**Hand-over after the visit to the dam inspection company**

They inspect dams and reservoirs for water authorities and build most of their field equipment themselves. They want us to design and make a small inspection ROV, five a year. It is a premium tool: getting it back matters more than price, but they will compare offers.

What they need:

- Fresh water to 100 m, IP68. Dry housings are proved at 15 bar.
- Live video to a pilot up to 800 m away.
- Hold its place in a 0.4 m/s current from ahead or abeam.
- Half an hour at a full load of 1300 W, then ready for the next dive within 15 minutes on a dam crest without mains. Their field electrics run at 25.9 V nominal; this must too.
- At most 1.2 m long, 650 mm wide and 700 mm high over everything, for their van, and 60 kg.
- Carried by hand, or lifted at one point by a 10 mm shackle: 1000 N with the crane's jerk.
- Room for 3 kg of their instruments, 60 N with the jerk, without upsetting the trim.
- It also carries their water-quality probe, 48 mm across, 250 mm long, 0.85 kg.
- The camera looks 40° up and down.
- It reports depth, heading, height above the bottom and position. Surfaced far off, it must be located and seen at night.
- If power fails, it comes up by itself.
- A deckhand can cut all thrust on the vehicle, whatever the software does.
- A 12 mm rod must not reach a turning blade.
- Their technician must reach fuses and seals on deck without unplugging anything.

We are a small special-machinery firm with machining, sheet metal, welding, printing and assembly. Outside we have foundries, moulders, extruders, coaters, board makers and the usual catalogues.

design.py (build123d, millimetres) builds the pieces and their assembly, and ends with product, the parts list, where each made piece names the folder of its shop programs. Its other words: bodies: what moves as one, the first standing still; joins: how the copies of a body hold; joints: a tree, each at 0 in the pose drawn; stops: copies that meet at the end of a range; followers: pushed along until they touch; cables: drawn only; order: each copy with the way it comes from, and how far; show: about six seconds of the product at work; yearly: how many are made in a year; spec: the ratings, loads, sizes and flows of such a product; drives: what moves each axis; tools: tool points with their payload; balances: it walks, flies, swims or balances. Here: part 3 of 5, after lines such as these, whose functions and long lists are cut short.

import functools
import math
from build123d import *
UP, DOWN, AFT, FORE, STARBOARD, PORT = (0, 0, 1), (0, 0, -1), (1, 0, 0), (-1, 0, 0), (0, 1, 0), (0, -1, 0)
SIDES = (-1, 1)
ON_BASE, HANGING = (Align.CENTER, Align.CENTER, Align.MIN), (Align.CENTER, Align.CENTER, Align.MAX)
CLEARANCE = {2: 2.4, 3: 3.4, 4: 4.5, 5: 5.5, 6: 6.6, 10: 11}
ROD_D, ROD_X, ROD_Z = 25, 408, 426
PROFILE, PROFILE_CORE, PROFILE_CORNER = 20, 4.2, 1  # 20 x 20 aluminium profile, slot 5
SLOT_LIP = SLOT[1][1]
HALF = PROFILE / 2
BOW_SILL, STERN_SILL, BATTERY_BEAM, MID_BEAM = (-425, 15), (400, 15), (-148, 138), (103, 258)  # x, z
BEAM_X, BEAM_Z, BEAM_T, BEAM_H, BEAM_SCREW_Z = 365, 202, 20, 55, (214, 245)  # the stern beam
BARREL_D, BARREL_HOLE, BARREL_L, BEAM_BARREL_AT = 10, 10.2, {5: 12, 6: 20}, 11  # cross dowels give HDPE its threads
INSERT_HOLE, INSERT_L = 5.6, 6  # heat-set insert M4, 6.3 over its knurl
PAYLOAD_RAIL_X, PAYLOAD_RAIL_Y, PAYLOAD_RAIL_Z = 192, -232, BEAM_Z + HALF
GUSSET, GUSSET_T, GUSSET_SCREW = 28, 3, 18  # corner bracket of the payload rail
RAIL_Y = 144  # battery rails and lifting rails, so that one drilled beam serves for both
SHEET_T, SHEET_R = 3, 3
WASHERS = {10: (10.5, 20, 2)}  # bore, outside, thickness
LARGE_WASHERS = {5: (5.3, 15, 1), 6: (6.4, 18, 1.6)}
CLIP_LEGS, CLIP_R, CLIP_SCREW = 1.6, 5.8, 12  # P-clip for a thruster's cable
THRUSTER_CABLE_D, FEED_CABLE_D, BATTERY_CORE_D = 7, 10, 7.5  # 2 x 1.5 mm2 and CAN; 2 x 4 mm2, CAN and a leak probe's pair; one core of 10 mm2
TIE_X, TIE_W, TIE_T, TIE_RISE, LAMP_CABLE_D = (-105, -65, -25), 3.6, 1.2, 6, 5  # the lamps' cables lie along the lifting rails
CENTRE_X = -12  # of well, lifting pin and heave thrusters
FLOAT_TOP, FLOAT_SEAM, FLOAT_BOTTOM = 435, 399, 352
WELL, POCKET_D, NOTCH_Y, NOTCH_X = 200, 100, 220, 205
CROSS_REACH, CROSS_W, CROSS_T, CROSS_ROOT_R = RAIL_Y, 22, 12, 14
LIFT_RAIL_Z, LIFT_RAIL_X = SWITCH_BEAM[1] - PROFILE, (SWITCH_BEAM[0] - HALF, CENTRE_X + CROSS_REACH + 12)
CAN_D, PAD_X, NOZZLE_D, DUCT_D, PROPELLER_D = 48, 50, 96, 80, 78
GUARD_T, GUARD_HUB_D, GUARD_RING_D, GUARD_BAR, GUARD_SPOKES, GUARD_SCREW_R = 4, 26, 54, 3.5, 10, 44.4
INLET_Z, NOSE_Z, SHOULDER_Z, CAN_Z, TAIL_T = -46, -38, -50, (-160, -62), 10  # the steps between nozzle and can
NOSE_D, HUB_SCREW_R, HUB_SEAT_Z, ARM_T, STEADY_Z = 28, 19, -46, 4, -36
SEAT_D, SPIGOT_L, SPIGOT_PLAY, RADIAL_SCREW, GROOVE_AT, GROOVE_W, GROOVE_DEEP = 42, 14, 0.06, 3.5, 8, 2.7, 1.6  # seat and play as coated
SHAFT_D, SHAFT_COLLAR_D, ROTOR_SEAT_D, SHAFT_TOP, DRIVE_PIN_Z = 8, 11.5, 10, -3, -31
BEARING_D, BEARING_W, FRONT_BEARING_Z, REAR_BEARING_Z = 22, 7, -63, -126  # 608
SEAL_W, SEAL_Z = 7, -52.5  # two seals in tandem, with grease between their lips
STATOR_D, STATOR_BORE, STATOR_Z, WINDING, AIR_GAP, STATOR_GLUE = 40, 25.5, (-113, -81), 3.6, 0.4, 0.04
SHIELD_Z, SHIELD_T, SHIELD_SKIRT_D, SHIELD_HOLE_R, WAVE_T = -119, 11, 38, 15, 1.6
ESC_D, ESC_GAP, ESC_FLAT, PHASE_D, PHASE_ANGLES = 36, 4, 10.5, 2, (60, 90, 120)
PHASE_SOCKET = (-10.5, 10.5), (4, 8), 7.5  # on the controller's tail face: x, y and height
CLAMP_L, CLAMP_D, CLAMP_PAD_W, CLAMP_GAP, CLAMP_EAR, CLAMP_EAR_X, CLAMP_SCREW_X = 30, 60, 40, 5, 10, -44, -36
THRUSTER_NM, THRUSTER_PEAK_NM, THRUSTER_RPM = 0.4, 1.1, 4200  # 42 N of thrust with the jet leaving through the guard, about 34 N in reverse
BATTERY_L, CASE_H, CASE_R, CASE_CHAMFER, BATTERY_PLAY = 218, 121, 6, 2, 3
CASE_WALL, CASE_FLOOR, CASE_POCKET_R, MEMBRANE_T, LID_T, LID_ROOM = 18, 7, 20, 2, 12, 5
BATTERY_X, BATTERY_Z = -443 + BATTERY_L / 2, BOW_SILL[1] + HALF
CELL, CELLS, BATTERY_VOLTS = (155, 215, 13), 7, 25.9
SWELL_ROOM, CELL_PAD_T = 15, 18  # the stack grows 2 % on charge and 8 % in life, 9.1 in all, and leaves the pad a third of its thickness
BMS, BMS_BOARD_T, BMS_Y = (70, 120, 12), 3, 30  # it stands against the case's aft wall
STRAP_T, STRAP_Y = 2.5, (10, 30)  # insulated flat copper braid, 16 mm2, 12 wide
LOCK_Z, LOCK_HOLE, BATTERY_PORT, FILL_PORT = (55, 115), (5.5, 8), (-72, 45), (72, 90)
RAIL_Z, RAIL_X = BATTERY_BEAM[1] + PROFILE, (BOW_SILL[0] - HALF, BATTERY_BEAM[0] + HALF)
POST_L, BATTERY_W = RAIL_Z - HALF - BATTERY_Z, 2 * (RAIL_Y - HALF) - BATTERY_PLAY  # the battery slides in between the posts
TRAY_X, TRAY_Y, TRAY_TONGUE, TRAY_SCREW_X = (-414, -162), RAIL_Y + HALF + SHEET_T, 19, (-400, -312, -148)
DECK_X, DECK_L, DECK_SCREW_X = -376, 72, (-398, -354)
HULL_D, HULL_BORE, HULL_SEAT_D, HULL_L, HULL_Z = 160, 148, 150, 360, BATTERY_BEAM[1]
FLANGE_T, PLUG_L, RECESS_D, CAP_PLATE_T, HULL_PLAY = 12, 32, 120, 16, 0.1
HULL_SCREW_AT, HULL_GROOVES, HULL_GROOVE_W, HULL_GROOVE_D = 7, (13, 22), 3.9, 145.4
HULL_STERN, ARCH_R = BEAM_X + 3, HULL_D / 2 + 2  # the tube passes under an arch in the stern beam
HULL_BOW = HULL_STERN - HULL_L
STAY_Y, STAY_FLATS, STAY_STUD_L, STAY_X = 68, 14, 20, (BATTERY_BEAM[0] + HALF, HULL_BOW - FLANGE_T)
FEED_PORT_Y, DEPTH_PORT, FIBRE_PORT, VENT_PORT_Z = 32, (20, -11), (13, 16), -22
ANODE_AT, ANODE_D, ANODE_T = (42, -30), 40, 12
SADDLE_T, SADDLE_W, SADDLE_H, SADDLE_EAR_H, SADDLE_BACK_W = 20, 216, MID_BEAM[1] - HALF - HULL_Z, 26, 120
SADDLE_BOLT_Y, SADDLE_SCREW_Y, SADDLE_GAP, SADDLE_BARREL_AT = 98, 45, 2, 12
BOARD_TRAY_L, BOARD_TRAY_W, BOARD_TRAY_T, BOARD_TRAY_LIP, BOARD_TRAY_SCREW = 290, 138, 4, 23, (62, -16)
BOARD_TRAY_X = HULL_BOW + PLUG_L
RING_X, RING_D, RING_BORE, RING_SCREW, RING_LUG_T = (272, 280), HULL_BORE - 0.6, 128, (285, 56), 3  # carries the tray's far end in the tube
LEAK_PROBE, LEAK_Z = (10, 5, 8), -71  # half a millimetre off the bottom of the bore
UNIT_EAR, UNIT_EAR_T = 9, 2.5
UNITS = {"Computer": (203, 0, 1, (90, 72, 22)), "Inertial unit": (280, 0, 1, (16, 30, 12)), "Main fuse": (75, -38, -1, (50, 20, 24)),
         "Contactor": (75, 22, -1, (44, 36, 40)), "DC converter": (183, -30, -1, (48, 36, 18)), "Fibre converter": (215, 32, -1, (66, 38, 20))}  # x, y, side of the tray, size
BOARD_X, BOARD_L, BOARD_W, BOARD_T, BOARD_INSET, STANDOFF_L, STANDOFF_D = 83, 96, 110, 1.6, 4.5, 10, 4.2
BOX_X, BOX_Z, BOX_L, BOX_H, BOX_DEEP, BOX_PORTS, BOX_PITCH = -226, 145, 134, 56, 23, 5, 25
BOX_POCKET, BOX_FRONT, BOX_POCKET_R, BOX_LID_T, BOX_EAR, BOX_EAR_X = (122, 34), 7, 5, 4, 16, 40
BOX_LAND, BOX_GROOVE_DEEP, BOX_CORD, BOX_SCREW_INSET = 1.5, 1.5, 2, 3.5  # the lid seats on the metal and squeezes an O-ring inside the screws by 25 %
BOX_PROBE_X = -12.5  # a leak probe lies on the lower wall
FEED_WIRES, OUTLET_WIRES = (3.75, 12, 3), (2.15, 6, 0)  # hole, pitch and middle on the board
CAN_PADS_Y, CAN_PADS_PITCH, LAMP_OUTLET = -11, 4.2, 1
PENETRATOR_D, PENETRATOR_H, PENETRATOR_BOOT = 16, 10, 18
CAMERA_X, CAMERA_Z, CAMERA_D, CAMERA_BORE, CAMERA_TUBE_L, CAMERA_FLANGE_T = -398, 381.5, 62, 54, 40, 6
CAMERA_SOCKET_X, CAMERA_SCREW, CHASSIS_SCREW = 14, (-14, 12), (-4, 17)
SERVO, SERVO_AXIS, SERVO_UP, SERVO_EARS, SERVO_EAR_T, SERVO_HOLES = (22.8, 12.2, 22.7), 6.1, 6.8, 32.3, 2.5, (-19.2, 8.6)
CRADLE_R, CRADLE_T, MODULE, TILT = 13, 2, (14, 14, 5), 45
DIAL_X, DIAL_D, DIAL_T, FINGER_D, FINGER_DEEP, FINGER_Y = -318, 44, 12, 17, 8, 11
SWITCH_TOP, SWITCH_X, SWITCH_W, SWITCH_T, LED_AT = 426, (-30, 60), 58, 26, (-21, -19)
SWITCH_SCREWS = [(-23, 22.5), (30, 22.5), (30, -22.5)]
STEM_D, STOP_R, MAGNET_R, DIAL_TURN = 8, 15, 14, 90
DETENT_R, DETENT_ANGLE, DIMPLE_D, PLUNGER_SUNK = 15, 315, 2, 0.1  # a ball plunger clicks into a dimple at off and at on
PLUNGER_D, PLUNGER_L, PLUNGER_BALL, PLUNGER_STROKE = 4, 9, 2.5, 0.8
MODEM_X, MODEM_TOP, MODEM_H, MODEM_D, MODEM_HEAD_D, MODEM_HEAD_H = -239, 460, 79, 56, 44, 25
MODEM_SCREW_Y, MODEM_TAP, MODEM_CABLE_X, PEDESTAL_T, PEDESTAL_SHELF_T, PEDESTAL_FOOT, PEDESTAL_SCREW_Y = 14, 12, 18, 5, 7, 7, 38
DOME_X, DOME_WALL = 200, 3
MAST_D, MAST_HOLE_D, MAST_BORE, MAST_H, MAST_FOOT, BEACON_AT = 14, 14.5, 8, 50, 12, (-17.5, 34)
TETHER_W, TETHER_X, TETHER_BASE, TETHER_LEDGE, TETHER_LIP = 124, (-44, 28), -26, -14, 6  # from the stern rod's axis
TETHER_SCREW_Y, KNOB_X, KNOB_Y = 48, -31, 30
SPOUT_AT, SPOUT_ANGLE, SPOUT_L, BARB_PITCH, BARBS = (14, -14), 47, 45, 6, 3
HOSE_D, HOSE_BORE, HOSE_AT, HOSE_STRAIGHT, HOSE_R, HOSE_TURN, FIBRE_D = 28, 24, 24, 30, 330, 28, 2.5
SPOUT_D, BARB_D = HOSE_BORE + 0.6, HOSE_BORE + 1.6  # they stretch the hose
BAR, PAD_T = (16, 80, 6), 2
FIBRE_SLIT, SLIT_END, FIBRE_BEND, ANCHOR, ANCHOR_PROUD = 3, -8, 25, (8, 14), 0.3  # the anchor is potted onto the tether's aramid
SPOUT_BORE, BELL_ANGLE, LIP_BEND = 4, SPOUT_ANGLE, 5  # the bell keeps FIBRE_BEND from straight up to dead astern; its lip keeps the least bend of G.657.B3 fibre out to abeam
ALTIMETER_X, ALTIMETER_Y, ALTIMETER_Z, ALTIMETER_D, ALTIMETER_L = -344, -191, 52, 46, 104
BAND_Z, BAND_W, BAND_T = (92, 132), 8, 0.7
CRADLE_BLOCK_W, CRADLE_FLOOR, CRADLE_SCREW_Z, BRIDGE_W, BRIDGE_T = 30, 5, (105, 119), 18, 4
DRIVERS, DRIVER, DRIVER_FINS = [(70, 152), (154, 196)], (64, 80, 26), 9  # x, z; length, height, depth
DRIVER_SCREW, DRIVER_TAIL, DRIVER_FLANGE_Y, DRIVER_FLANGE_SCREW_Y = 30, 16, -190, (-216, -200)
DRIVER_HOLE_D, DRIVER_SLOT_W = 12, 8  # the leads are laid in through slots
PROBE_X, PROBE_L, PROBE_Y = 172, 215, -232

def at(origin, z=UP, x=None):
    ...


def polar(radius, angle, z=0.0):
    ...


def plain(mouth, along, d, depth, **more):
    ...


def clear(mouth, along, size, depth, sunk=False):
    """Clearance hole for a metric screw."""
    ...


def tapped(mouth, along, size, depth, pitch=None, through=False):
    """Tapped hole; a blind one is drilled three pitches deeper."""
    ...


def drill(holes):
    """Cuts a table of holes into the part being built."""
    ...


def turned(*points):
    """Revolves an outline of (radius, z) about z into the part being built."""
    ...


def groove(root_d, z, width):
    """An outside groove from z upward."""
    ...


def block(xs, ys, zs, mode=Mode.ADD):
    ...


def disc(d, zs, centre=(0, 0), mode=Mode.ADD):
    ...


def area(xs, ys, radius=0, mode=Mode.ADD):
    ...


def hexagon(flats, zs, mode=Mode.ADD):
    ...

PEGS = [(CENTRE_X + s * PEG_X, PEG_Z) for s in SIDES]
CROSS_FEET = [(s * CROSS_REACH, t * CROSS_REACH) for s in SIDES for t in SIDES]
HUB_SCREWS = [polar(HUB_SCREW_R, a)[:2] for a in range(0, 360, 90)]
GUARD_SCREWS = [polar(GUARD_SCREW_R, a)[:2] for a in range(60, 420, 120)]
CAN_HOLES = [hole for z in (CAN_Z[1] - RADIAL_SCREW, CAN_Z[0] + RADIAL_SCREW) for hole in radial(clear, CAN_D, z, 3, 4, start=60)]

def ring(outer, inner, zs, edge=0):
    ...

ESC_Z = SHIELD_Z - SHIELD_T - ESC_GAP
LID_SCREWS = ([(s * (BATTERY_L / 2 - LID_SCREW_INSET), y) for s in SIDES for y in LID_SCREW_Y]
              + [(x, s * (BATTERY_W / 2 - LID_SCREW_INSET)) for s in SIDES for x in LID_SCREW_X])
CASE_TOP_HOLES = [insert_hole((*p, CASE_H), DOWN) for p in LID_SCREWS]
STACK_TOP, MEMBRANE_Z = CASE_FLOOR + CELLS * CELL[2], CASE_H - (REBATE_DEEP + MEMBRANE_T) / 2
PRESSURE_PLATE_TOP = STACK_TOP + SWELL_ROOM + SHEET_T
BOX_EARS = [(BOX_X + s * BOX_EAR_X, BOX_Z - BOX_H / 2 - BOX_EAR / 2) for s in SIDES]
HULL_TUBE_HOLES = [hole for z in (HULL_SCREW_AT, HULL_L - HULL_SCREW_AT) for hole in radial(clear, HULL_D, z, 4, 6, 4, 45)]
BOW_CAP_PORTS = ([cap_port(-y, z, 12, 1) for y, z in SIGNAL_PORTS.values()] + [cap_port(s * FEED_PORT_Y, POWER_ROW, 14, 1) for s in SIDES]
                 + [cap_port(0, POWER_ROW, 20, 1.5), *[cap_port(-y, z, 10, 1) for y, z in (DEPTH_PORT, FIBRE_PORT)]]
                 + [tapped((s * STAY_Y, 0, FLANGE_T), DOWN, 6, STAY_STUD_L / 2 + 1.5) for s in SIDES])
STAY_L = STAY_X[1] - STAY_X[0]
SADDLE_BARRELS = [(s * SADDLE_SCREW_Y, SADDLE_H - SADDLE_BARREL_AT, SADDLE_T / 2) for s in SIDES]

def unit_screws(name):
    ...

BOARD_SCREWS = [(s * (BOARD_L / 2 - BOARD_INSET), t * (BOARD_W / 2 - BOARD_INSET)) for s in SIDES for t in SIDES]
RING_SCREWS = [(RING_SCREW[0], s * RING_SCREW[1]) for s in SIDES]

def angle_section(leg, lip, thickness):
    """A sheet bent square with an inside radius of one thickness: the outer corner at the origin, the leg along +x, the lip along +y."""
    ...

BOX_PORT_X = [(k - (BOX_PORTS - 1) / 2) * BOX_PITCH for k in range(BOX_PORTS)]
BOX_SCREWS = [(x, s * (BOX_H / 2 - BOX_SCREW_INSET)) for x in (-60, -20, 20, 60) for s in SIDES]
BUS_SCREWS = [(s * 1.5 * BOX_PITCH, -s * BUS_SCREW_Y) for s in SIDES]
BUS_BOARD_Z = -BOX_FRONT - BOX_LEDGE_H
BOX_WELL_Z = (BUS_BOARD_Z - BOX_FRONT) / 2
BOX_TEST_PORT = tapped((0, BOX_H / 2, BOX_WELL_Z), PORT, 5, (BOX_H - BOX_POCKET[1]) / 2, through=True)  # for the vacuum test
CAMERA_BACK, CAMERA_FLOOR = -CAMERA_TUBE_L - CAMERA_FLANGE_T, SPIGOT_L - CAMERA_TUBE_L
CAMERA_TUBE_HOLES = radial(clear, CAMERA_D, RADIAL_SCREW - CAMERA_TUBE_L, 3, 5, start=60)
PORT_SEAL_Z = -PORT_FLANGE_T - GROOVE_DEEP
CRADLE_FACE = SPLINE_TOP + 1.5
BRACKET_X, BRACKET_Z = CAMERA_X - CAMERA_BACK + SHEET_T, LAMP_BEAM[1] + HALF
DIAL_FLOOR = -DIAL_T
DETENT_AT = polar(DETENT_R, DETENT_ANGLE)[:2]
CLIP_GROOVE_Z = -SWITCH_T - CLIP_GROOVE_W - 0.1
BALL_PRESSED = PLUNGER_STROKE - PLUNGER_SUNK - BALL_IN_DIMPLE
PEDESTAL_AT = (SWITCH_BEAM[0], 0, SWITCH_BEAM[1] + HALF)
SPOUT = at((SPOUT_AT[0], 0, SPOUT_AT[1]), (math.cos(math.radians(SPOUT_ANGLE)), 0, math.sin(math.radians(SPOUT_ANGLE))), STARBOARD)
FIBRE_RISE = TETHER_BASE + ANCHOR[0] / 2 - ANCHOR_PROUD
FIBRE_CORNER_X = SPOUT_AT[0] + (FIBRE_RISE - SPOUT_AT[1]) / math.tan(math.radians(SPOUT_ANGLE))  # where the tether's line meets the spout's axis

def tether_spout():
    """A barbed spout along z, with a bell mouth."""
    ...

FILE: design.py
def make_tether_block():
    """The bore is closed all round: the tether is threaded through hose and spout before its anchor and plug are fitted, and the block stays on it."""
    front, back = TETHER_X
    with BuildPart() as guide:
        with BuildSketch(Plane.XZ) as side:
            Polygon((front, TETHER_BASE), (back, TETHER_BASE), (back, TETHER_LIP), (ROD_D / 2 + 0.2, TETHER_LIP), (ROD_D / 2 + 0.2, -4), (-ROD_D / 2 - 2, -4), (-ROD_D / 2 - 6, TETHER_LEDGE), (front, TETHER_LEDGE), align=None)
            fillet(side.vertices().group_by(Axis.X)[-1], 6)
        extrude(amount=TETHER_W / 2, both=True)
        fillet(guide.edges().filter_by(Axis.Z).group_by(Axis.X)[0], 11)
        with Locations(SPOUT):
            Cylinder(SPOUT_D / 2, SPOUT_L, align=ON_BASE, mode=Mode.SUBTRACT)
            add(tether_spout())
        with BuildSketch(Plane.XZ):  # the rod's seat, open upward
            with Locations((0, ROD_D / 2)):
                SlotCenterToCenter(ROD_D, ROD_D + 0.1, rotation=90)
        extrude(amount=TETHER_W / 2, both=True, mode=Mode.SUBTRACT)
        with BuildLine(Plane.XZ) as way:  # the tether's way from the anchor into the spout
            mouth = (SPOUT * Pos(0, 0, HOSE_AT)).position
            FilletPolyline((front, FIBRE_RISE), (FIBRE_CORNER_X, FIBRE_RISE), (mouth.X, mouth.Z), radius=FIBRE_BEND + (SPOUT_BORE - FIBRE_D) / 2)
        with BuildSketch(Plane.YZ.offset(front)):
            with Locations((0, FIBRE_RISE)):
                Circle(SPOUT_BORE / 2)
        sweep(path=way.line, mode=Mode.SUBTRACT)
        block((front, SLIT_END), (-FIBRE_SLIT / 2, FIBRE_SLIT / 2), (TETHER_BASE, FIBRE_RISE), Mode.SUBTRACT)  # lets the anchor into its pocket from below
        with Locations((KNOB_X, 0, FIBRE_RISE + ANCHOR[0] / 2)):  # the anchor pulls on this pocket's end, and the clamp keeps it in
            Box(ANCHOR[1] + 0.4, ANCHOR[0] + 0.4, ANCHOR[0], align=HANGING, mode=Mode.SUBTRACT)
        drill([clear((x, s * y, TETHER_BASE), UP, 5, 15) for x, y in ((0, TETHER_SCREW_Y), (KNOB_X, KNOB_Y)) for s in SIDES])
    return guide.part


def make_tether_anchor():
    return ring(ANCHOR[0], FIBRE_D + 0.1, (-ANCHOR[1] / 2, ANCHOR[1] / 2), 0.3)


BAR_HOLES = [tapped((0, s * KNOB_Y, BAR[2]), DOWN, 5, BAR[2], through=True) for s in SIDES]


def make_clamp_bar():
    with BuildPart() as bar:
        Box(*BAR, align=ON_BASE)
        drill(BAR_HOLES)
    return bar.part


def make_clamp_pad():
    with BuildPart() as pad:
        with BuildSketch():
            RectangleRounded(*BAR[:2], 2)
            with Locations(*[(0, s * KNOB_Y) for s in SIDES]):
                Circle(CLEARANCE[5] / 2, mode=Mode.SUBTRACT)
        extrude(amount=PAD_T)
    return pad.part


def make_thumb_screw():
    with BuildPart() as screw:
        disc(5, (-20, 0))
        disc(10, (0, 6.5))
        disc(20, (6.5, 11.5))
        with Locations((0, 0, 9)):
            with PolarLocations(10.3, 18):
                Cylinder(0.9, 5, mode=Mode.SUBTRACT)
        add(ring(9.5, HEADS["Cap"][5][0], (10.5, 11.5)), mode=Mode.SUBTRACT)  # the steel head shows in the middle of the knob
        hexagon(KEYS["Cap"][5], (8.5, 11.5), Mode.SUBTRACT)
    return screw.part


def make_guide_hose():
    with BuildPart() as hose:
        with BuildLine(Plane.YZ) as path:
            Line((0, 0), (0, HOSE_STRAIGHT))
            JernArc((0, HOSE_STRAIGHT), (0, 1), HOSE_R, -HOSE_TURN)
        with BuildSketch():
            Circle(HOSE_D / 2)
            Circle(HOSE_BORE / 2, mode=Mode.SUBTRACT)
        sweep(path=path.line)
    return hose.part


# ---------------------------------------------------------------- instruments

def make_altimeter():
    with BuildPart() as altimeter:
        disc(ALTIMETER_D, (0, ALTIMETER_L))
        fillet(altimeter.edges().filter_by(GeomType.CIRCLE), 3)
        groove(ALTIMETER_D - 2, 16, 1.5)
        disc(12, (ALTIMETER_L - 10, ALTIMETER_L), mode=Mode.SUBTRACT)
    return altimeter.part


def make_altimeter_cradle():
    """The origin lies on the altimeter's axis; a hose clamp slips over each end of the bridge."""
    r, wall, low, high = ALTIMETER_D / 2, -TRAY_Y - ALTIMETER_Y, *BAND_Z
    with BuildPart() as cradle:
        block((-CRADLE_BLOCK_W / 2, CRADLE_BLOCK_W / 2), (r - 5, wall), (low + BAND_W / 2 + 1, high - BAND_W / 2 - 1))
        block((-BRIDGE_W / 2, BRIDGE_W / 2), (r - 5, r + BRIDGE_T), (low - BAND_W, high + BAND_W))
        disc(ALTIMETER_D, (low - BAND_W, high + BAND_W), mode=Mode.SUBTRACT)
        drill([hole for z in CRADLE_SCREW_Z for hole in (clear((0, wall, z), PORT, 5, 20), plain((0, wall - CRADLE_FLOOR, z), PORT, 11, 20))])
    return cradle.part


def make_hose_clamp():
    r = ALTIMETER_D / 2
    corner = Vector(BRIDGE_W / 2, r + BRIDGE_T)
    touch = Vector(polar(r, math.degrees(math.atan2(corner.Y, corner.X) - math.acos(r / corner.length))))
    with BuildPart() as clamp:
        with BuildSketch(mode=Mode.PRIVATE) as held:
            Circle(r)
            Polygon((touch.X, touch.Y), (corner.X, corner.Y), (-corner.X, corner.Y), (-touch.X, touch.Y), align=None)
        with BuildSketch():
            offset(held.sketch, BAND_T, mode=Mode.ADD)
            add(held.sketch, mode=Mode.SUBTRACT)
        extrude(amount=BAND_W / 2, both=True)
        with Locations(at((r + 4.2, 0, 0), STARBOARD)):
            Cylinder(4, 18)  # worm housing
    return clamp.part


# The drivers' plate hangs from the mid beam; its origin is the outer corner of its flange, on the beam's underside.
DRIVER_PLATE_AT = (MID_BEAM[0], PAYLOAD_RAIL_Y, MID_BEAM[1] - HALF)
DRIVER_PLACES = [(x - DRIVER_PLATE_AT[0], z - DRIVER_PLATE_AT[2]) for x, z in DRIVERS]
DRIVER_FLANGE_W = 30


def driver_plate_web():
    (x1, z1), (x2, z2) = DRIVER_PLACES
    dx, dz, neck = DRIVER[0] / 2, DRIVER[1] / 2, DRIVER_FLANGE_W / 2
    with BuildSketch(mode=Mode.PRIVATE) as web:
        Polygon((x1 - dx, z1 - dz), (x1 + dx, z1 - dz), (x2 - dx, z2 - dz), (x2 + dx, z2 - dz), (x2 + dx, z2 + dz), (neck, z2 + dz), (neck, -2 * SHEET_T),
                (-neck, -2 * SHEET_T), (-neck, z2 + dz), (x1 - dx, z1 + dz), align=None)
        for x, z in DRIVER_PLACES:
            with Locations(*[(x, z + s * DRIVER_SCREW) for s in SIDES]):
                Circle(CLEARANCE[4] / 2, mode=Mode.SUBTRACT)
            for tail in (x - DRIVER_TAIL, x + DRIVER_TAIL):
                with Locations((tail, z)):
                    Circle(DRIVER_HOLE_D / 2, mode=Mode.SUBTRACT)
                area((tail - DRIVER_SLOT_W / 2, tail + DRIVER_SLOT_W / 2), (z - dz, z), mode=Mode.SUBTRACT)
    return web.sketch


def make_driver_plate():
    with BuildPart() as plate:
        extrude(Plane((0, 0, 0), x_dir=STARBOARD, z_dir=FORE) * angle_section(DRIVER_FLANGE_Y - DRIVER_PLATE_AT[1], 3 * SHEET_T, SHEET_T), DRIVER_FLANGE_W / 2, both=True)
        extrude(Plane.XZ * driver_plate_web(), SHEET_T, dir=STARBOARD)
        drill([clear((0, y - DRIVER_PLATE_AT[1], 0), DOWN, 5, SHEET_T) for y in DRIVER_FLANGE_SCREW_Y])
    return plate.part


def make_lamp_driver():
    with BuildPart() as driver:
        Box(*DRIVER, align=ON_BASE)
        with Locations((0, 0, DRIVER[2])):
            with GridLocations(DRIVER[0] / DRIVER_FINS, 0, DRIVER_FINS - 1, 1):
                Box(3.5, DRIVER[1], 8, align=HANGING, mode=Mode.SUBTRACT)
        for s in SIDES:
            disc(10, (-8, 0), (s * DRIVER_TAIL, 0))
            disc(4, (0, 10), (0, s * DRIVER_SCREW), Mode.SUBTRACT)
    return driver.part


def make_water_probe():
    with BuildPart() as probe:
        disc(CAN_D, (0, PROBE_L))
        chamfer(probe.edges().filter_by(GeomType.CIRCLE), 2)
        groove(CAN_D - 2, 45, 2)
        with Locations((0, 0, 0)):
            Cone(4, 7, 12, align=HANGING)
        with Locations((0, 0, PROBE_L)):
            with PolarLocations(12, 4):
                Cylinder(6, 22, align=ON_BASE)  # the sensors
    return probe.part


# ---------------------------------------------------------------- standard parts

HEADS = {"Cap": {2: (3.8, 2), 3: (5.5, 3), 4: (7, 4), 5: (8.5, 5), 6: (10, 6)}, "Button": {3: (5.7, 1.65), 4: (7.6, 2.2), 5: (9.5, 2.75), 6: (10.5, 3.3)},
         "Countersunk": {3: (6.72, 1.86), 4: (8.96, 2.48), 5: (11.2, 3.1), 6: (13.44, 3.72)}}
KEYS = {"Cap": {2: 1.5, 3: 2.5, 4: 3, 5: 4, 6: 5}, "Button": {3: 2, 4: 2.5, 5: 3, 6: 4}, "Countersunk": {3: 2, 4: 2.5, 5: 3, 6: 4}}
NUTS = {5: (8, 4.7, 6.2), 10: (16, 8.4, 11.4)}

def make_screw(kind, size, length):
    (head, high), r = HEADS[kind][size], size / 2
    top = {"Cap": [(r, 0), (head / 2, 0), (head / 2, 0.9 * high), (0.45 * head, high), (0, high)],
           "Button": [(r, 0), (head / 2, 0), (head / 2, 0.15 * high), (0.45 * head, 0.4 * high), (0.27 * head, high), (0, high)],
           "Countersunk": [(r, -high), (head / 2, 0), (0, 0)]}[kind]
    with BuildPart() as screw:
        turned((0, -length), (0.8 * r, -length), (r, 0.2 * r - length), *top)
        hexagon(KEYS[kind][size], (top[-1][1] - 0.6 * high, top[-1][1]), Mode.SUBTRACT)
    return screw.part


def make_set_screw(size, length):
    with BuildPart() as screw:
        disc(size, (-length, 0))
        chamfer(screw.edges().filter_by(GeomType.CIRCLE), size / 10)
        hexagon(size / 2, (-0.6 * size, 0), Mode.SUBTRACT)
    return screw.part


def make_tapping_screw():
    with BuildPart() as screw:
        turned((0, -9.5), (0.2, -9.5), (1.1, -7.7), (1.1, 0), (2.1, 0), (2.1, 1), (1.4, 1.8), (0, 1.8))
        for angle in (0, 90):
            with Locations(Location((0, 0, 1.8), (0, 0, angle))):
                Box(2.2, 0.5, 1, align=HANGING, mode=Mode.SUBTRACT)
    return screw.part


def make_locknut(size):
    flats, body, high = NUTS[size]
    with BuildPart() as nut:
        hexagon(flats, (0, body))
        with Locations((0, 0, body)):
            Cone(0.47 * flats, 0.4 * flats, high - body, align=ON_BASE)
        disc(size, (0, high), mode=Mode.SUBTRACT)
    return nut.part


def make_washer(size):
    bore, outer, thickness = WASHERS[size]
    return ring(outer, bore, (0, thickness))


def make_large_washer(size):
    bore, outer, thickness = LARGE_WASHERS[size]
    return ring(outer, bore, (0, thickness))


def make_o_ring(bore, cord):
    with BuildPart() as o_ring:
        Torus((bore + cord) / 2, cord / 2)
    return o_ring.part


def make_hull_o_ring():
    return make_o_ring((HULL_GROOVE_D + HULL_SEAT_D) / 2 - 3, 3)  # 142 x 3 as it sits, stretched 2 % and midway between groove and seat


def make_dowel(d, length):
    with BuildPart() as dowel:
        disc(d, (0, length))
        chamfer(dowel.edges().filter_by(GeomType.CIRCLE), d / 10)
    return dowel.part


def make_magnet():
    with BuildPart() as magnet:
        disc(6, (0, 3))
    return magnet.part


def make_e_clip():
    with BuildPart() as clip:
        add(ring(12, 6, (0, 0.7)))
        block((0, 7), (-2.6, 2.6), (0, 0.7), Mode.SUBTRACT)
    return clip.part


def make_insert():
    return ring(INSERT_HOLE, 4, (-INSERT_L, 0))  # without the knurl, which melts into the hole's wall


def make_cross_dowel(size):
    with BuildPart() as barrel:
        disc(BARREL_D, (-BARREL_L[size], 0))
        chamfer(barrel.edges().filter_by(GeomType.CIRCLE), 0.5)
        with Locations(at((0, 0, -BARREL_L[size] / 2), AFT)):
            Cylinder(size / 2, 2 * BARREL_D, mode=Mode.SUBTRACT)
        Box(2 * BARREL_D, 1.5, 3, mode=Mode.SUBTRACT)  # the slot shows which way the thread runs
    return barrel.part


def make_corner_bracket():
    with BuildPart() as bracket:
        with BuildSketch(Plane.XZ):
            Polygon((0, 0), (GUSSET, 0), (GUSSET, GUSSET_T), (GUSSET_T, GUSSET), (0, GUSSET), align=None)
        extrude(amount=HALF, both=True)
        block((GUSSET_T, GUSSET), (2.5 - HALF, HALF - 2.5), (GUSSET_T, GUSSET), Mode.SUBTRACT)
        drill([clear((GUSSET_SCREW, 0, 0), UP, 5, GUSSET_T), clear((0, 0, GUSSET_SCREW), AFT, 5, GUSSET_T)])
    return bracket.part


def make_p_clip():
    """The screw stands on the origin, the cable runs along y; band and liner are one solid"""
    with BuildPart() as clip:
        with BuildSketch():
            area((-6, CLIP_SCREW), (-6, 6), 1)
            Circle(2.65, mode=Mode.SUBTRACT)
        extrude(amount=CLIP_LEGS)
        with BuildSketch(Plane.XZ):
            with Locations((CLIP_SCREW, CLIP_R)):
                Circle(CLIP_R)
                Circle(THRUSTER_CABLE_D / 2, mode=Mode.SUBTRACT)
        extrude(amount=7.2, both=True)
    return clip.part


def make_cable_tie():
    """Round a profile and the cable that lies against its side."""
    with BuildPart() as tie:
        with BuildSketch(mode=Mode.PRIVATE) as held:
            Rectangle(PROFILE, PROFILE)
            Polygon((HALF, -HALF), (HALF + LAMP_CABLE_D, TIE_RISE - 1.5), (HALF + LAMP_CABLE_D, TIE_RISE + 1.5), (HALF + LAMP_CABLE_D - 1.5, TIE_RISE + 3), (HALF, HALF), align=None)
        with BuildSketch():
            offset(held.sketch, TIE_T, mode=Mode.ADD)
            add(held.sketch, mode=Mode.SUBTRACT)
        extrude(amount=TIE_W / 2, both=True)
        block((-3.2, 3.2), (-HALF - 4.6, -HALF), (-3.1, 3.1))  # ratchet head
    return tie.part


def make_standoff():
    return ring(STANDOFF_D, 3, (0, STANDOFF_L))


def make_slot_nut():
    with BuildPart() as nut:
        with BuildSketch(Plane.YZ.offset(-4)):
            Polygon((-4, 0), (-4, -2.4), (-2.7, -3.7), (2.7, -3.7), (4, -2.4), (4, 0), (2.4, 0), (2.4, 0.8), (-2.4, 0.8), (-2.4, 0), align=None)
        extrude(amount=11.5)
        with Locations((5.9, 0, -3.5)):
            Sphere(1)  # the sprung ball
        Cylinder(2.5, 10, mode=Mode.SUBTRACT)
    return nut.part


def make_profile_cap():
    with BuildPart() as cap:
        with BuildSketch():
            RectangleRounded(PROFILE, PROFILE, 1.5)
        extrude(amount=2.5)
        disc(PROFILE_CORE + 0.08, (-5, 0))  # a pin with crush ribs
    return cap.part


# ---------------------------------------------------------------- places and order of assembly

PLACES, BODIES, JOINS, JOINTS, DRIVES, CABLES = {}, {"frame": []}, [], [], [], []
PLUGS = {"Socket": "Plug", "Short socket": "Plug", "Feed socket": "Feed plug", "Power socket": "Power plug"}


class Bench:
    """A sub-assembly: its pieces are placed in its own frame, in the order in which they go together."""

    def __init__(self, name, frame=Location()):
        self.name, self.frame, self.steps = name, frame, []

    def point(self, p):
        return [round(v, 3) for v in Plane(self.frame).from_local_coords(Vector(p))]

    def way(self, v):
        return [round(b - a, 4) for a, b in zip(self.point((0, 0, 0)), self.point(v))]

    def step(self, copies, way, travel, **more):
        move = {"path": [self.way(v) for v in way]} if isinstance(way, list) else {"from": self.way(way), "travel": travel} if way else {}
        self.steps.append({"put": copies, **move, **more})

    def copy(self, name, place=Location()):
        PLACES.setdefault(name, []).append(self.frame * place)
        return f"{name}-{len(PLACES[name])}"

    def put(self, name, place=Location(), way=None, travel=0, **more):
        """One copy, or a list of copies that go in together from the same side."""
        copies = [self.copy(name, p) for p in (place if isinstance(place, list) else [place])]
        self.step(copies, way, travel, **more)
        return copies if isinstance(place, list) else copies[0]

    def unit(self, names, place, way=None, travel=0):
        """The parts of one bought unit."""
        copies = [self.copy(name, place) for name in names]
        self.step(copies, way, travel)
        return copies

    def fasten(self, name, seats, out):
        """Screws, nuts or washers on these seats; out points away from the work. A screw in a metal thread gets medium thread locker."""
        return self.put(name, [at(p, out) for p in seats], out, 6 + float(name.rpartition("x")[2] if "screw" in name else 20))

    def washers(self, size, seats, out):
        """Large washers, for what bears on plastic or across a profile's slot; gives the seats on top of them."""
        self.fasten(f"Large washer M{size}", seats, out)
        return [Vector(p) + Vector(out) * LARGE_WASHERS[size][2] for p in seats]

    def bolt(self, name, seats, out):
        """Screws or nuts on large washers."""
        return self.fasten(name, self.washers(int(name.rpartition(" M")[2].partition("x")[0]), seats, out), out)

    def fasten_holes(self, name, holes):
        for along in dict.fromkeys(hole["along"] for hole in holes):
            self.fasten(name, [hole["at"] for hole in holes if hole["along"] == along], tuple(-v for v in along))

    def slot_nuts(self, seats, out, along, travel):
        """Slot nuts under these points of a profile's face, slid in from its end."""
        self.put("Slot nut", [at(Vector(p) - Vector(out) * SLOT_LIP, out, along) for p in seats], along, travel)

    def inserts(self, host, seats, out):
        JOINS.extend([insert, host, "press"] for insert in self.put("Insert", [at(p, out) for p in seats], out, 10))  # knurled, set with heat

    def connect(self, socket_name, seats, out, x):
        places = [at(p, out, x) for p in seats]
        sockets = self.put(socket_name, places, out, 25)
        plugs = self.put(PLUGS[socket_name], places, out, 20)
        JOINS.extend([a, b, "press"] for a, b in zip(sockets, plugs))  # pushed in and held by the screwed locking sleeve

    def take(self, other, way=None, travel=0):
        self.steps.append({"group": other.name, "steps": other.steps})
        self.step(["@" + other.name], way, travel)

    def aside(self, name, place=Location()):
        return Bench(name, self.frame * place)


def cable(d, corners, finish="black rubber", bend=None):
    """Straight runs between the corners, joined by bends of three and a half diameters unless a radius is given."""
    corners, through = [Vector(p) for p in corners], []
    ways = [(b - a).normalized() for a, b in zip(corners, corners[1:])]
    points = [(corners[0], ways[0])]
    for corner, a, b in zip(corners[1:], ways, ways[1:]):
        trim = max((bend or 3.5 * d) * math.tan(math.radians(a.get_angle(b)) / 2), d)
        points += [(corner - a * trim, a), (corner + b * trim, b)]
    for p, way in points + [(corners[-1], ways[-1])]:
        if through and (p - Vector(through[-1][1])).dot(way) < 1:
            through.pop()
        through.append(["frame", [round(v, 1) for v in p], [round(v, 3) for v in way]])
    CABLES.append({"d": d, "finish": finish, "through": through})


def leads(d, corners, apart=UP):
    """A red lead and its black return, side by side."""
    for s, finish in zip(SIDES, ("black plastic", "red plastic")):
        cable(d, [Vector(p) + Vector(apart) * s * d / 2 for p in corners], finish)


def thruster(name, frame, hand, clamp_z):
    unit_bench = Bench(name + " thruster", frame)
    can = unit_bench.put("Thruster can")
    stator = unit_bench.unit(["Stator stack", "Stator winding"], Location(), DOWN, 90)
    front = unit_bench.aside(name + " head")
    head = front.put("Thruster head")
    seals = [front.put("Shaft seal", at((0, 0, SEAL_Z + k * SEAL_W)), UP, 20) for k in range(2)]
    front.put("Wave spring", at((0, 0, FRONT_BEARING_Z + BEARING_W)), DOWN, 35)  # water, forward thrust and spring all press the shaft onto the rear bearing's shoulder
    front.put("O-ring 38x2", at((0, 0, CAN_Z[1] - GROOVE_AT - GROOVE_W / 2)), DOWN, 12)
    unit_bench.take(front, UP, 20)
    unit_bench.fasten_holes("Button screw M3x8", CAN_HOLES[:3])
    spindle = unit_bench.aside(name + " spindle")
    shaft = spindle.put("Thruster shaft")
    rotor = spindle.put("Magnet rotor", Location(), DOWN, 50)
    bearings = [spindle.unit(["Bearing inner ring", "Bearing outer ring"], at((0, 0, z)), way, 55) for z, way in ((FRONT_BEARING_Z, UP), (REAR_BEARING_Z, DOWN))]
    unit_bench.take(spindle, DOWN, 160)
    rear = unit_bench.aside(name + " shield")
    shield = rear.put("End shield")
    rear.put("Lead grommet", [at(polar(SHIELD_HOLE_R, angle, SHIELD_Z)) for angle in PHASE_ANGLES], UP, 15)
    unit_bench.take(rear, DOWN, 45)  # it slides down the stator's leads, which are then plugged into the controller from the open tail
    unit_bench.put("Motor controller", Location(), DOWN, 40)
    unit_bench.fasten("Button screw M3x12", [(s * SHIELD_HOLE_R, 0, ESC_Z - BOARD_T) for s in SIDES], DOWN)
    clamp = unit_bench.put("Thruster clamp", at((0, 0, clamp_z)), DOWN, 90)
    unit_bench.fasten("Cap screw M5x25", [(CLAMP_SCREW_X, CLAMP_GAP / 2 + CLAMP_EAR, clamp_z)], STARBOARD)
    tail = unit_bench.aside(name + " tail")
    tail.put("Tail cap")
    tail.put("O-ring 38x2", at((0, 0, CAN_Z[0] + GROOVE_AT + GROOVE_W / 2)), UP, 12)
    tail.put("Penetrator", at((0, 0, CAN_Z[0] - TAIL_T), DOWN), DOWN, 20)
    unit_bench.take(tail, DOWN, 20)
    unit_bench.fasten_holes("Button screw M3x8", CAN_HOLES[3:])
    pin = unit_bench.put("Drive pin", at((-8, 0, DRIVE_PIN_Z), AFT), AFT, 20)
    nozzle = unit_bench.put("Nozzle", Location(), UP, 50)
    unit_bench.inserts(nozzle, [(PAD_X, 0, STEADY_Z)], AFT)
    unit_bench.fasten("Cap screw M3x10", [(*p, HUB_SEAT_Z) for p in HUB_SCREWS], UP)
    propeller = unit_bench.put(hand + " propeller", Location(), UP, 40)
    nut = unit_bench.put("Propeller nut", Location(), UP, 20)
    unit_bench.put("Guard", Location(), UP, 15)
    unit_bench.put("Tapping screw", [at((*p, -GUARD_T / 2)) for p in GUARD_SCREWS], UP, 15)
    BODIES[name + " rotor"] = [shaft, rotor, pin, propeller, nut, *[inner for inner, _ in bearings]]
    JOINS.extend([[stator[0], can, "glue"], [shield, can, "glue"], [rotor, shaft, "glue"], *[[seal, head, "press"] for seal in seals], [pin, shaft, "press"],
                  [clamp, can, "clamp"], *[[inner, shaft, "press"] for inner, _ in bearings]])
    JOINS.append([nut, shaft, "glue"])  # thread locker, since the thruster runs both ways
    JOINTS.append({"name": name, "type": "hinge", "on": "frame", "moves": name + " rotor", "at": unit_bench.point((0, 0, FRONT_BEARING_Z)), "axis": unit_bench.way(UP)})
    DRIVES.append({"joint": name, "by": [stator[0], rotor], "rated": THRUSTER_NM, "peak": THRUSTER_PEAK_NM, "speed": 6 * THRUSTER_RPM})
    for angle, colour in zip(PHASE_ANGLES, ("red", "yellow", "blue")):  # a grommet for each phase; the thermistor's two wires share the outer ones
        for d, radius, finish in [(PHASE_D, SHIELD_HOLE_R + 0.5, colour)] + [(0.8, SHIELD_HOLE_R - 1, "white")] * (angle != PHASE_ANGLES[1]):
            x, y, z = polar(radius, angle, ESC_Z - BOARD_T - PHASE_SOCKET[2] + 4 - d)
            cable(d, [unit_bench.point(p) for p in [(x, y, STATOR_Z[0] - WINDING), (x, y, z), (x, PHASE_SOCKET[1][1] - 1, z)]], finish + " plastic", 3 * d)
    return unit_bench


def thruster_lead(unit_bench, run):
    """The last corners of a thruster's cable: onto its axis, and through the penetrator to the controller."""
    # Inside, its cores lie in one loop, so that the tail cap can be drawn off
    return [unit_bench.point((0, 0, CAN_Z[0] - TAIL_T - PENETRATOR_H - PENETRATOR_BOOT - run)), unit_bench.point((0, 0, ESC_Z - BOARD_T))]


def junction_box(name, side):
    out = (0, side, 0)
    lid_z = -BOX_DEEP - BOX_LID_T
    box = Bench(name, at((BOX_X, side * (TRAY_Y - lid_z), BOX_Z), out, (-side, 0, 0)))
    case = box.put("Junction box")
    JOINS.append([box.put("Leak probe", at((BOX_PROBE_X, -BOX_POCKET[1] / 2, BOX_WELL_Z), STARBOARD, AFT), DOWN, 20), case, "glue"])
    box.connect("Feed socket", [(0, 0, 0)], UP, AFT)
    box.connect("Short socket", [(x, 0, 0) for x in BOX_PORT_X if x], UP, AFT)
    box.put("Distribution board", at((0, 0, BUS_BOARD_Z), DOWN, AFT), DOWN, 15)
    box.fasten("Button screw M3x8", [(*p, BUS_BOARD_Z - BOARD_T) for p in BUS_SCREWS], DOWN)
    box.put("Junction O-ring", at((0, 0, BOX_GROOVE_DEEP / 2 - BOX_DEEP)), DOWN, 10)
    box.put("Junction lid", at((0, 0, lid_z)), DOWN, 10)
    box.fasten("Countersunk screw M3x12", [(*p, lid_z) for p in BOX_SCREWS], DOWN)
    box.fasten("Sealing screw M5x8", [BOX_TEST_PORT["at"]], STARBOARD)
    probe_top = LEAK_PROBE[2] - BOX_POCKET[1] / 2
    cable(1.2, [box.point(p) for p in [(BOX_PROBE_X, probe_top, BOX_WELL_Z), (BOX_PROBE_X, -2, BOX_WELL_Z), (-4.5, -2, BOX_WELL_Z), (-4.5, -2, -BOX_FRONT)]], "grey plastic", 3.6)
    for x in BOX_PORT_X:
        d, (_, pitch, middle) = (2.4, OUTLET_WIRES) if x else (3.7, FEED_WIRES)
        for s, colour in zip(SIDES, ("black", "red")):
            cable(d, [box.point(p) for p in [(x, -s * 3, -BOX_FRONT), (x, -middle - s * pitch / 2, BUS_BOARD_Z)]], colour + " plastic")
        for s, colour in zip(SIDES, ("yellow", "green")):  # the CAN pair
            pin, pad = (x + s * 3, 1), (x + s * CAN_PADS_PITCH / 2, -CAN_PADS_Y)
            cable(0.9, [box.point(p) for p in [(*pin, -BOX_FRONT), (*pin, BOX_WELL_Z), (*pad, BOX_WELL_Z), (*pad, BUS_BOARD_Z)]], colour + " plastic", 2.8)
    return box


def battery_cage():
    cage = Bench("battery cage")
    cage.put("Battery tray", at((0, 0, BATTERY_Z)))
    for s in SIDES:
        out = (0, s, 0)
        rail = Bench(f"{'port' if s < 0 else 'starboard'} rail")
        bar = rail.put("Battery rail", Location((sum(RAIL_X) / 2, s * RAIL_Y, RAIL_Z), (0, 0, -90)))
        rail.slot_nuts([(x, s * RAIL_Y, RAIL_Z + HALF) for x in DECK_SCREW_X], UP, FORE, 100)
        rail.slot_nuts([(x, s * (RAIL_Y + HALF), RAIL_Z) for x in TRAY_SCREW_X], out, FORE, 300)
        JOINS.append([rail.put("Profile cap", at((RAIL_X[0], s * RAIL_Y, RAIL_Z), FORE, UP), FORE, 10), bar, "press"])
        rail.put("Battery post", at((BOW_SILL[0], s * RAIL_Y, BATTERY_Z + POST_L / 2), FORE, PORT), DOWN, 20)
        rail.bolt("Button screw M5x30", [(BOW_SILL[0], s * RAIL_Y, RAIL_Z + HALF)], UP)
        rail.slot_nuts([(BOW_SILL[0], s * (RAIL_Y + HALF), z) for z in LOCK_Z], out, DOWN, 110)
        cage.take(rail, UP, 150)
        cage.fasten("Button screw M5x8", [(x, s * TRAY_Y, RAIL_Z) for x in TRAY_SCREW_X], out)
        cage.take(junction_box(f"{'port' if s < 0 else 'starboard'} junction box", s), out, 30)
        cage.fasten("Button screw M5x16", [(x, s * (TRAY_Y + BOX_LID_T), z) for x, z in BOX_EARS], out)
        cage.fasten("Locknut M5", [(x, s * (TRAY_Y - SHEET_T), z) for x, z in BOX_EARS], (0, -s, 0))
    cradle = cage.put("Altimeter cradle", at((ALTIMETER_X, ALTIMETER_Y, 0)), PORT, 30)
    cage.fasten("Button screw M5x16", [(ALTIMETER_X, -TRAY_Y - CRADLE_FLOOR, z) for z in CRADLE_SCREW_Z], PORT)
    cage.fasten("Locknut M5", [(ALTIMETER_X, SHEET_T - TRAY_Y, z) for z in CRADLE_SCREW_Z], STARBOARD)
    altimeter = cage.put("Altimeter", at((ALTIMETER_X, ALTIMETER_Y, ALTIMETER_Z)), PORT, 50)
    for z, way in zip(BAND_Z, (DOWN, UP)):
        band = cage.put("Hose clamp", at((ALTIMETER_X, ALTIMETER_Y, z)), way, 50)
        JOINS.extend([[band, altimeter, "clamp"], [band, cradle, "clamp"]])
    cage.connect("Short socket", [(ALTIMETER_X, ALTIMETER_Y, ALTIMETER_Z + ALTIMETER_L)], UP, AFT)
    return cage


def battery():
    pack = Bench("battery", at((BATTERY_X, 0, BATTERY_Z)))
    case = pack.put("Battery case")
    pack.inserts(case, [hole["at"] for hole in CASE_TOP_HOLES], UP)
    pack.connect("Power socket", [(BATTERY_L / 2, *BATTERY_PORT)], AFT, UP)
    wall = BATTERY_L / 2 - CASE_WALL
    JOINS.append([pack.put("Battery manager", at((wall, BMS_Y, CASE_FLOOR + BMS[0] / 2), FORE, UP), UP, CASE_H), case, "glue"])
    stack = pack.aside("cell stack")
    layers = [stack.put("Cell", at((0, 0, CASE_FLOOR + k * CELL[2]), UP, FORE), UP if k else None, 10) for k in range(CELLS)]
    JOINS.extend([a, b, "glue"] for a, b in zip(layers, layers[1:]))  # tape, every second cell turned over and each tab wrapped in polyimide
    stack.put("Cell pad", at((0, 0, STACK_TOP + (SWELL_ROOM - CELL_PAD_T) / 2)), UP, 10)
    stack.put("Pressure plate", at((0, 0, STACK_TOP + SWELL_ROOM)), UP, 10)
    for s in SIDES:
        stack.put("Cell cheek", at((0, 0, 0), UP, (s, 0, 0)), (0, s, 0), 70)
    pack.take(stack, UP, CASE_H)
    pack.put("Battery membrane", at((0, 0, MEMBRANE_Z)), UP, 10)
    pack.put("Battery lid", at((0, 0, CASE_H)), UP, 10)
    pack.fasten("Countersunk screw M4x18", [(*p, CASE_H + LID_T) for p in LID_SCREWS], UP)
    pack.put("Screw plug", at((BATTERY_L / 2, *FILL_PORT), AFT), AFT, 15)  # filled with silicone oil through this port; its valve lets off what the ageing cells displace
    above, tabs, terminals, (port_y, port_z) = PRESSURE_PLATE_TOP + STRAP_T / 2, -CELL[0] / 2, CASE_FLOOR + BMS[0] - 6, BATTERY_PORT
    leads(STRAP_T, [pack.point(p) for p in [(wall - 8, BMS_Y - BMS[1] / 2 + 15, port_z), (wall - 8, port_y, port_z), (BATTERY_L / 2 - CAP_PLATE_T, port_y, port_z)]])
    lowest, highest = CASE_FLOOR + CELL[2] / 2, STACK_TOP - CELL[2] / 2
    for s, z, y, colour in zip(SIDES, (lowest, highest), STRAP_Y, ("black", "red")):  # over the pressure plate to the manager; they slacken as the cells rise
        cable(STRAP_T, [pack.point(p) for p in [(tabs - 5, s * 45, z), (tabs - 8.5, y, z), (tabs - 8.5, y, above), (wall - 5, y, above), (wall - 5, y, terminals)]], colour + " plastic")
    for k in range(CELLS - 1):  # a link from each cell's tab to the next, and from there a balancing wire
        s, z, lane = (-1) ** k, lowest + k * CELL[2], 48 + 1.5 * k
        cable(4, [pack.point((tabs - 3.5, s * 78, height)) for height in (z + 0.5, z + CELL[2] - 0.5)], "copper")
        y = s * lane + (s < 0) * 42
        cable(1.2, [pack.point(p) for p in [(tabs - 6, s * lane, z), (tabs - 12, s * lane, z), (tabs - 12, s * lane, above), (wall - 5, y, above), (wall - 5, y, terminals)]], "white plastic")
    return pack


def hull_end(name, piece, x, out):
    end = Bench(name, at((x, 0, HULL_Z), out, (0, out[0], 0)))
    cap = end.put(piece)
    for z in HULL_GROOVES:
        end.put("Hull O-ring", at((0, 0, -z - HULL_GROOVE_W / 2)), DOWN, 30)
    return end, cap


def electronics():
    shelf = Bench("electronics", at((BOARD_TRAY_X, 0, HULL_Z)))
    tray = shelf.put("Board tray")
    posts = [(BOARD_X + x, y) for x, y in BOARD_SCREWS]
    JOINS.extend([post, tray, "press"] for post in shelf.put("Standoff", [at((*p, -BOARD_TRAY_T)) for p in posts], DOWN, 12))
    shelf.put("Control board", at((BOARD_X, 0, STANDOFF_L - BOARD_TRAY_T)), UP, 20)
    shelf.fasten("Button screw M3x8", [(*p, STANDOFF_L - BOARD_TRAY_T + BOARD_T) for p in posts], UP)
    for name, (x, y, side, _) in UNITS.items():
        face, out = min(side, 0) * BOARD_TRAY_T, (0, 0, side)
        shelf.put(name, at((x, y, face), out, AFT), out, 20)
        shelf.fasten("Button screw M3x6", [(*p, face + side * UNIT_EAR_T) for p in unit_screws(name)], out)
    hoop = shelf.put("Tray ring", Location(), AFT, 30)
    shelf.fasten("Button screw M3x6", [(*p, RING_LUG_T) for p in RING_SCREWS], UP)
    JOINS.append([shelf.put("Leak probe", at((RING_X[1], 0, LEAK_Z), AFT, STARBOARD), AFT, 10), hoop, "glue"])
    return shelf


def hull_core():
    """What stays in the vehicle when the hull is opened."""
    bow, cap = hull_end("bow end", "Bow cap", HULL_BOW, FORE)
    bow.put("Depth sensor", at((-DEPTH_PORT[0], DEPTH_PORT[1], FLANGE_T)), UP, 25)
    bow.put("Fibre feedthrough", at((-FIBRE_PORT[0], FIBRE_PORT[1], FLANGE_T), UP, STARBOARD), UP, 25)
    for name, size in (("Power socket", 20), ("Feed socket", 14), ("Socket", 12)):
        bow.connect(name, [port["at"] for port in BOW_CAP_PORTS if port["tap"] == size], UP, STARBOARD)
    JOINS.append([bow.put("Leak probe", at((0, LEAK_Z, -PLUG_L), DOWN, AFT), DOWN, 10), cap, "glue"])
    bow.take(electronics(), DOWN, 20)
    bow.fasten("Cap screw M4x10", [(s * BOARD_TRAY_SCREW[0], BOARD_TRAY_SCREW[1], -PLUG_L - BOARD_TRAY_T) for s in SIDES], DOWN)
    bow.fasten("Set screw M6x20", [(s * STAY_Y, 0, FLANGE_T + STAY_STUD_L / 2) for s in SIDES], UP)  # studs, half their length proud; the stays screw onto them
    bow.put("Hull stay", [at((s * STAY_Y, 0, FLANGE_T + STAY_L), DOWN, AFT) for s in SIDES], UP, 20)
    return bow


def hull_shell():
    """What draws off aft; no lead goes to it."""
    barrel = Bench("hull shell", at((HULL_BOW, 0, HULL_Z), AFT, STARBOARD))
    barrel.put("Hull tube")
    stern, _ = hull_end("stern end", "Stern cap", HULL_STERN, AFT)
    stern.put("Anode", at((*ANODE_AT, FLANGE_T)), UP, 10)
    stern.fasten("Button screw M5x20", [(*ANODE_AT, FLANGE_T + ANODE_T)], UP)
    stern.put("Screw plug", at((0, VENT_PORT_Z, FLANGE_T)), UP, 15)
    barrel.take(stern, UP, 40)
    barrel.fasten_holes("Button screw M4x12", HULL_TUBE_HOLES[4:])
    return barrel


def hull_saddle(name, x, on_mid_beam):
    """The halves stand apart, so that the bolts squeeze the tube; they stay slack until it is in."""
    clamp = Bench(name)
    for s in SIDES:
        half = at((x, 0, HULL_Z), AFT, (0, s, 0))
        clamp.put("Hull saddle", half, UP if s > 0 else None, 20)
        if on_mid_beam and s > 0:  # the upper half hangs from the beam
            clamp.put("Cross dowel M6", [half * at(p, UP, STARBOARD) for p in SADDLE_BARRELS], AFT, 25)
    for piece, level, sides in (("Cap screw M5x65", 1, [1]), ("Locknut M5", -1, SIDES)):
        out, clipped = (0, 0, level), sides if on_mid_beam else []  # the clips carry the stern thrusters' cables
        seats = dict(zip(SIDES, clamp.washers(5, [(x, s * SADDLE_BOLT_Y, HULL_Z + level * SADDLE_EAR_H) for s in SIDES], out)))
        if clipped:
            clamp.put("P-clip", [at(seats[s], out, (0, s, 0)) for s in clipped], out, 20)
        clamp.fasten(piece, [seats[s] + Vector(out) * CLIP_LEGS * (s in clipped) for s in SIDES], out)
    return clamp


def lifting_gear():
    gear = Bench("lifting gear")
    top = LIFT_RAIL_Z + HALF
    gear.put("Lifting cross", at((CENTRE_X, 0, top)))
    gear.put("Lifting pin", at((CENTRE_X, 0, top + CROSS_T)), UP, 35)
    gear.fasten("Washer M10", [(CENTRE_X, 0, top)], DOWN)
    gear.fasten("Locknut M10", [(CENTRE_X, 0, top - WASHERS[10][2])], DOWN)
    gear.put("Lifting rail", [Location((sum(LIFT_RAIL_X) / 2, s * CROSS_REACH, LIFT_RAIL_Z), (0, 0, -90)) for s in SIDES], DOWN, 30)
    gear.fasten("Cap screw M5x40", [(CENTRE_X + x, y, top + CROSS_T) for x, y in CROSS_FEET], UP)
    gear.bolt("Locknut M5", [(CENTRE_X + x, y, top - PROFILE) for x, y in CROSS_FEET], DOWN)
    return gear


def camera():
    housing = Bench("camera", at((CAMERA_X, 0, CAMERA_Z), FORE, STARBOARD))
    housing.put("Camera cap")
    housing.connect("Socket", [(CAMERA_SOCKET_X, 0, CAMERA_BACK)], DOWN, AFT)
    housing.put("O-ring 50x2", at((0, 0, GROOVE_AT + GROOVE_W / 2 - CAMERA_TUBE_L)), UP, 12)
    housing.put("Camera chassis", Location(), UP, 20)
    housing.fasten("Button screw M3x8", [(CHASSIS_SCREW[0], s * CHASSIS_SCREW[1], CAMERA_FLOOR + 3) for s in SIDES], UP)
    case, output = housing.unit(["Servo case", "Servo output"], at((0, 0, 0), AFT, UP), AFT, 30)
    housing.put("Tapping screw", at((SERVO_EAR_T, 0, SERVO_HOLES[0]), AFT), AFT, 12)
    cradle = housing.put("Camera cradle", Location(), AFT, 25)
    screw = housing.fasten("Cap screw M2x5", [(CRADLE_FACE, 0, 0)], AFT)
    module = housing.put("Camera module", at((0, 0, CRADLE_R + CRADLE_T)), UP, 10)
    housing.put("Camera tube", Location(), UP, 70)
    housing.fasten_holes("Button screw M3x8", CAMERA_TUBE_HOLES)
    housing.put("O-ring 58x2", at((0, 0, PORT_SEAL_Z + GROOVE_DEEP / 2)), UP, 35)
    housing.put("Dome port", Location(), UP, 35)
    housing.put("Port bezel", Location(), UP, 45)
    JOINS.extend([[module, cradle, "glue"], [cradle, output, "press"]])
    housing.put("Camera bracket", housing.frame.inverse() * at((BRACKET_X, 0, BRACKET_Z)), DOWN, 90)
    housing.fasten("Button screw M4x10", [(CAMERA_SCREW[0], s * CAMERA_SCREW[1], CAMERA_BACK - SHEET_T) for s in SIDES], DOWN)
    BODIES["camera head"] = [output, cradle, module, *screw]
    JOINTS.append({"name": "camera tilt", "type": "hinge", "on": "frame", "moves": "camera head", "at": housing.point((0, 0, 0)), "axis": STARBOARD, "range": [-TILT, TILT]})
    DRIVES.append({"joint": "camera tilt", "by": [case, output], "rated": 0.06, "peak": 0.18, "speed": 60})
    pins = (CAMERA_SOCKET_X, 0, CAMERA_BACK + CAP_PLATE_T)
    CABLES.append({"d": 1.5, "finish": "black rubber", "through": [
        ["camera head", housing.point((MODULE[0] / 2, 0, CRADLE_R + CRADLE_T + 3)), housing.way(AFT)],
        ["camera head", housing.point((18.5, 0, 12.5)), housing.way((0.5, 0, -0.87))], ["camera head", housing.point((20.5, 0, 3)), housing.way(DOWN)],
        ["frame", housing.point((CAMERA_SOCKET_X + 1, 0, CAMERA_FLOOR)), housing.way(DOWN)], ["frame", housing.point(pins), housing.way(DOWN)]]})
    for k, colour in enumerate(("brown", "red", "orange")):  # the servo's ribbon
        x, plug_x = k - 13, CAMERA_SOCKET_X + k - 3
        cable(1, [housing.point(p) for p in [(x, 0, SERVO_AXIS), (x, 0, 11), (x, 11.5, 11), (x, 11.5, k - 6), (plug_x, 11.5, k - 13), (plug_x, 1.5, -21), (plug_x, 1.5, pins[2])]], colour + " plastic")
    return housing

def switch_and_modem():
    post = Bench("switch and modem")
    post.inserts(post.put("Switch pedestal", at(PEDESTAL_AT)), [(DIAL_X + x, y, SWITCH_TOP - SWITCH_T) for x, y in SWITCH_SCREWS], UP)
    switch = Bench("power switch", at((DIAL_X, 0, SWITCH_TOP)))
    body = switch.put("Switch body")
    knob = switch.aside("dial")
    dial = knob.put("Switch dial")
    magnet = knob.put("Magnet", at((MAGNET_R, 0, DIAL_FLOOR + 0.3)), DOWN, 20)
    pin = knob.put("Stop pin", at((-STOP_R, 0, DIAL_FLOOR - 3)), DOWN, 20)
    switch.take(knob, UP, 35)
    clip = switch.put("E-clip", at((0, 0, CLIP_GROOVE_Z + 0.05)), FORE, 15)
    _, ball = switch.unit(["Plunger body", "Plunger ball"], at((*DETENT_AT, DIAL_FLOOR - PLUNGER_SUNK)), DOWN, 20)
    reed = switch.put("Reed switch", at((0, MAGNET_R, -SWITCH_T)), DOWN, 15)
    led = switch.put("Status lamp", at((*LED_AT, -SWITCH_T)), DOWN, 35)
    JOINS.extend([[magnet, dial, "glue"], [pin, dial, "glue"], [reed, body, "glue"], [led, body, "glue"]])
    BODIES["dial"], BODIES["detent ball"] = [dial, magnet, pin, clip], [ball]
    JOINTS.append({"name": "power switch", "type": "hinge", "on": "frame", "moves": "dial", "at": switch.point((0, 0, DIAL_FLOOR)), "axis": UP, "range": [0, DIAL_TURN], "holds_by": [ball, dial]})
    JOINTS.append({"name": "detent", "type": "slide", "on": "frame", "moves": "detent ball", "at": switch.point((*DETENT_AT, DIAL_FLOOR)), "axis": DOWN, "range": [-BALL_PRESSED, PLUNGER_STROKE - BALL_PRESSED]})
    post.take(switch, UP, 30)
    post.fasten("Countersunk screw M4x35", [(DIAL_X + x, y, SWITCH_TOP) for x, y in SWITCH_SCREWS], UP)
    post.put("Modem", at((MODEM_X, 0, MODEM_TOP - MODEM_H)), UP, 50)
    post.fasten("Button screw M4x14", [(MODEM_X, s * MODEM_SCREW_Y, MODEM_TOP - MODEM_H - PEDESTAL_T) for s in SIDES], DOWN)
    return post


def lamp_drivers():
    panel = Bench("lamp drivers")
    panel.put("Driver plate", at(DRIVER_PLATE_AT))
    panel.put("Lamp driver", [at((x, DRIVER_PLATE_AT[1], z), PORT, AFT) for x, z in DRIVERS], PORT, 15)
    panel.fasten("Button screw M4x10", [(x, DRIVER_PLATE_AT[1] + SHEET_T, z + s * DRIVER_SCREW) for x, z in DRIVERS for s in SIDES], STARBOARD)
    return panel


def water_probe():
    sonde = Bench("water probe", at((PROBE_X, PROBE_Y, BEAM_Z + BEAM_H + PAD_X), AFT, DOWN))
    probe = sonde.put("Water probe")
    JOINS.append([sonde.put("Thruster clamp", at((0, 0, BEAM_X - PROBE_X)), UP, 70), probe, "clamp"])
    sonde.fasten("Cap screw M5x25", [(CLAMP_SCREW_X, CLAMP_GAP / 2 + CLAMP_EAR, BEAM_X - PROBE_X)], STARBOARD)
    return sonde


def buoyancy_float():
    slab = Bench("float")
    lower = slab.put("Lower float", at((0, 0, FLOAT_BOTTOM)))
    upper = slab.put("Upper float", at((0, 0, FLOAT_SEAM)), UP, 20)
    for s in SIDES:
        JOINS.extend([peg, upper, "glue"] for peg in slab.put("Float peg", [at((x, s * NOTCH_Y, z), (0, s, 0)) for x, z in PEGS], (0, s, 0), 90))
    top = slab.aside("dome", at((DOME_X, 0, FLOAT_TOP)))
    dome, post = top.put("Dome"), top.aside("mast")
    mast = post.put("Dome mast")
    antenna = post.put("Antenna", at((0, 0, MAST_H)), UP, 10)
    led = post.put("Beacon LED", at((BEACON_AT[0], 0, BEACON_AT[1])), [(0, 0, 4.2), (-20, 0, 0)])
    top.take(post, DOWN, 70)
    potting = top.put("Dome potting", in_place="poured")
    slab.take(top, UP, 20)
    JOINS.extend([[potting, mast, "glue"], [potting, dome, "glue"], [upper, lower, "glue"], [mast, upper, "glue"], [dome, upper, "glue"], [antenna, mast, "glue"], [led, mast, "glue"]])
    return slab
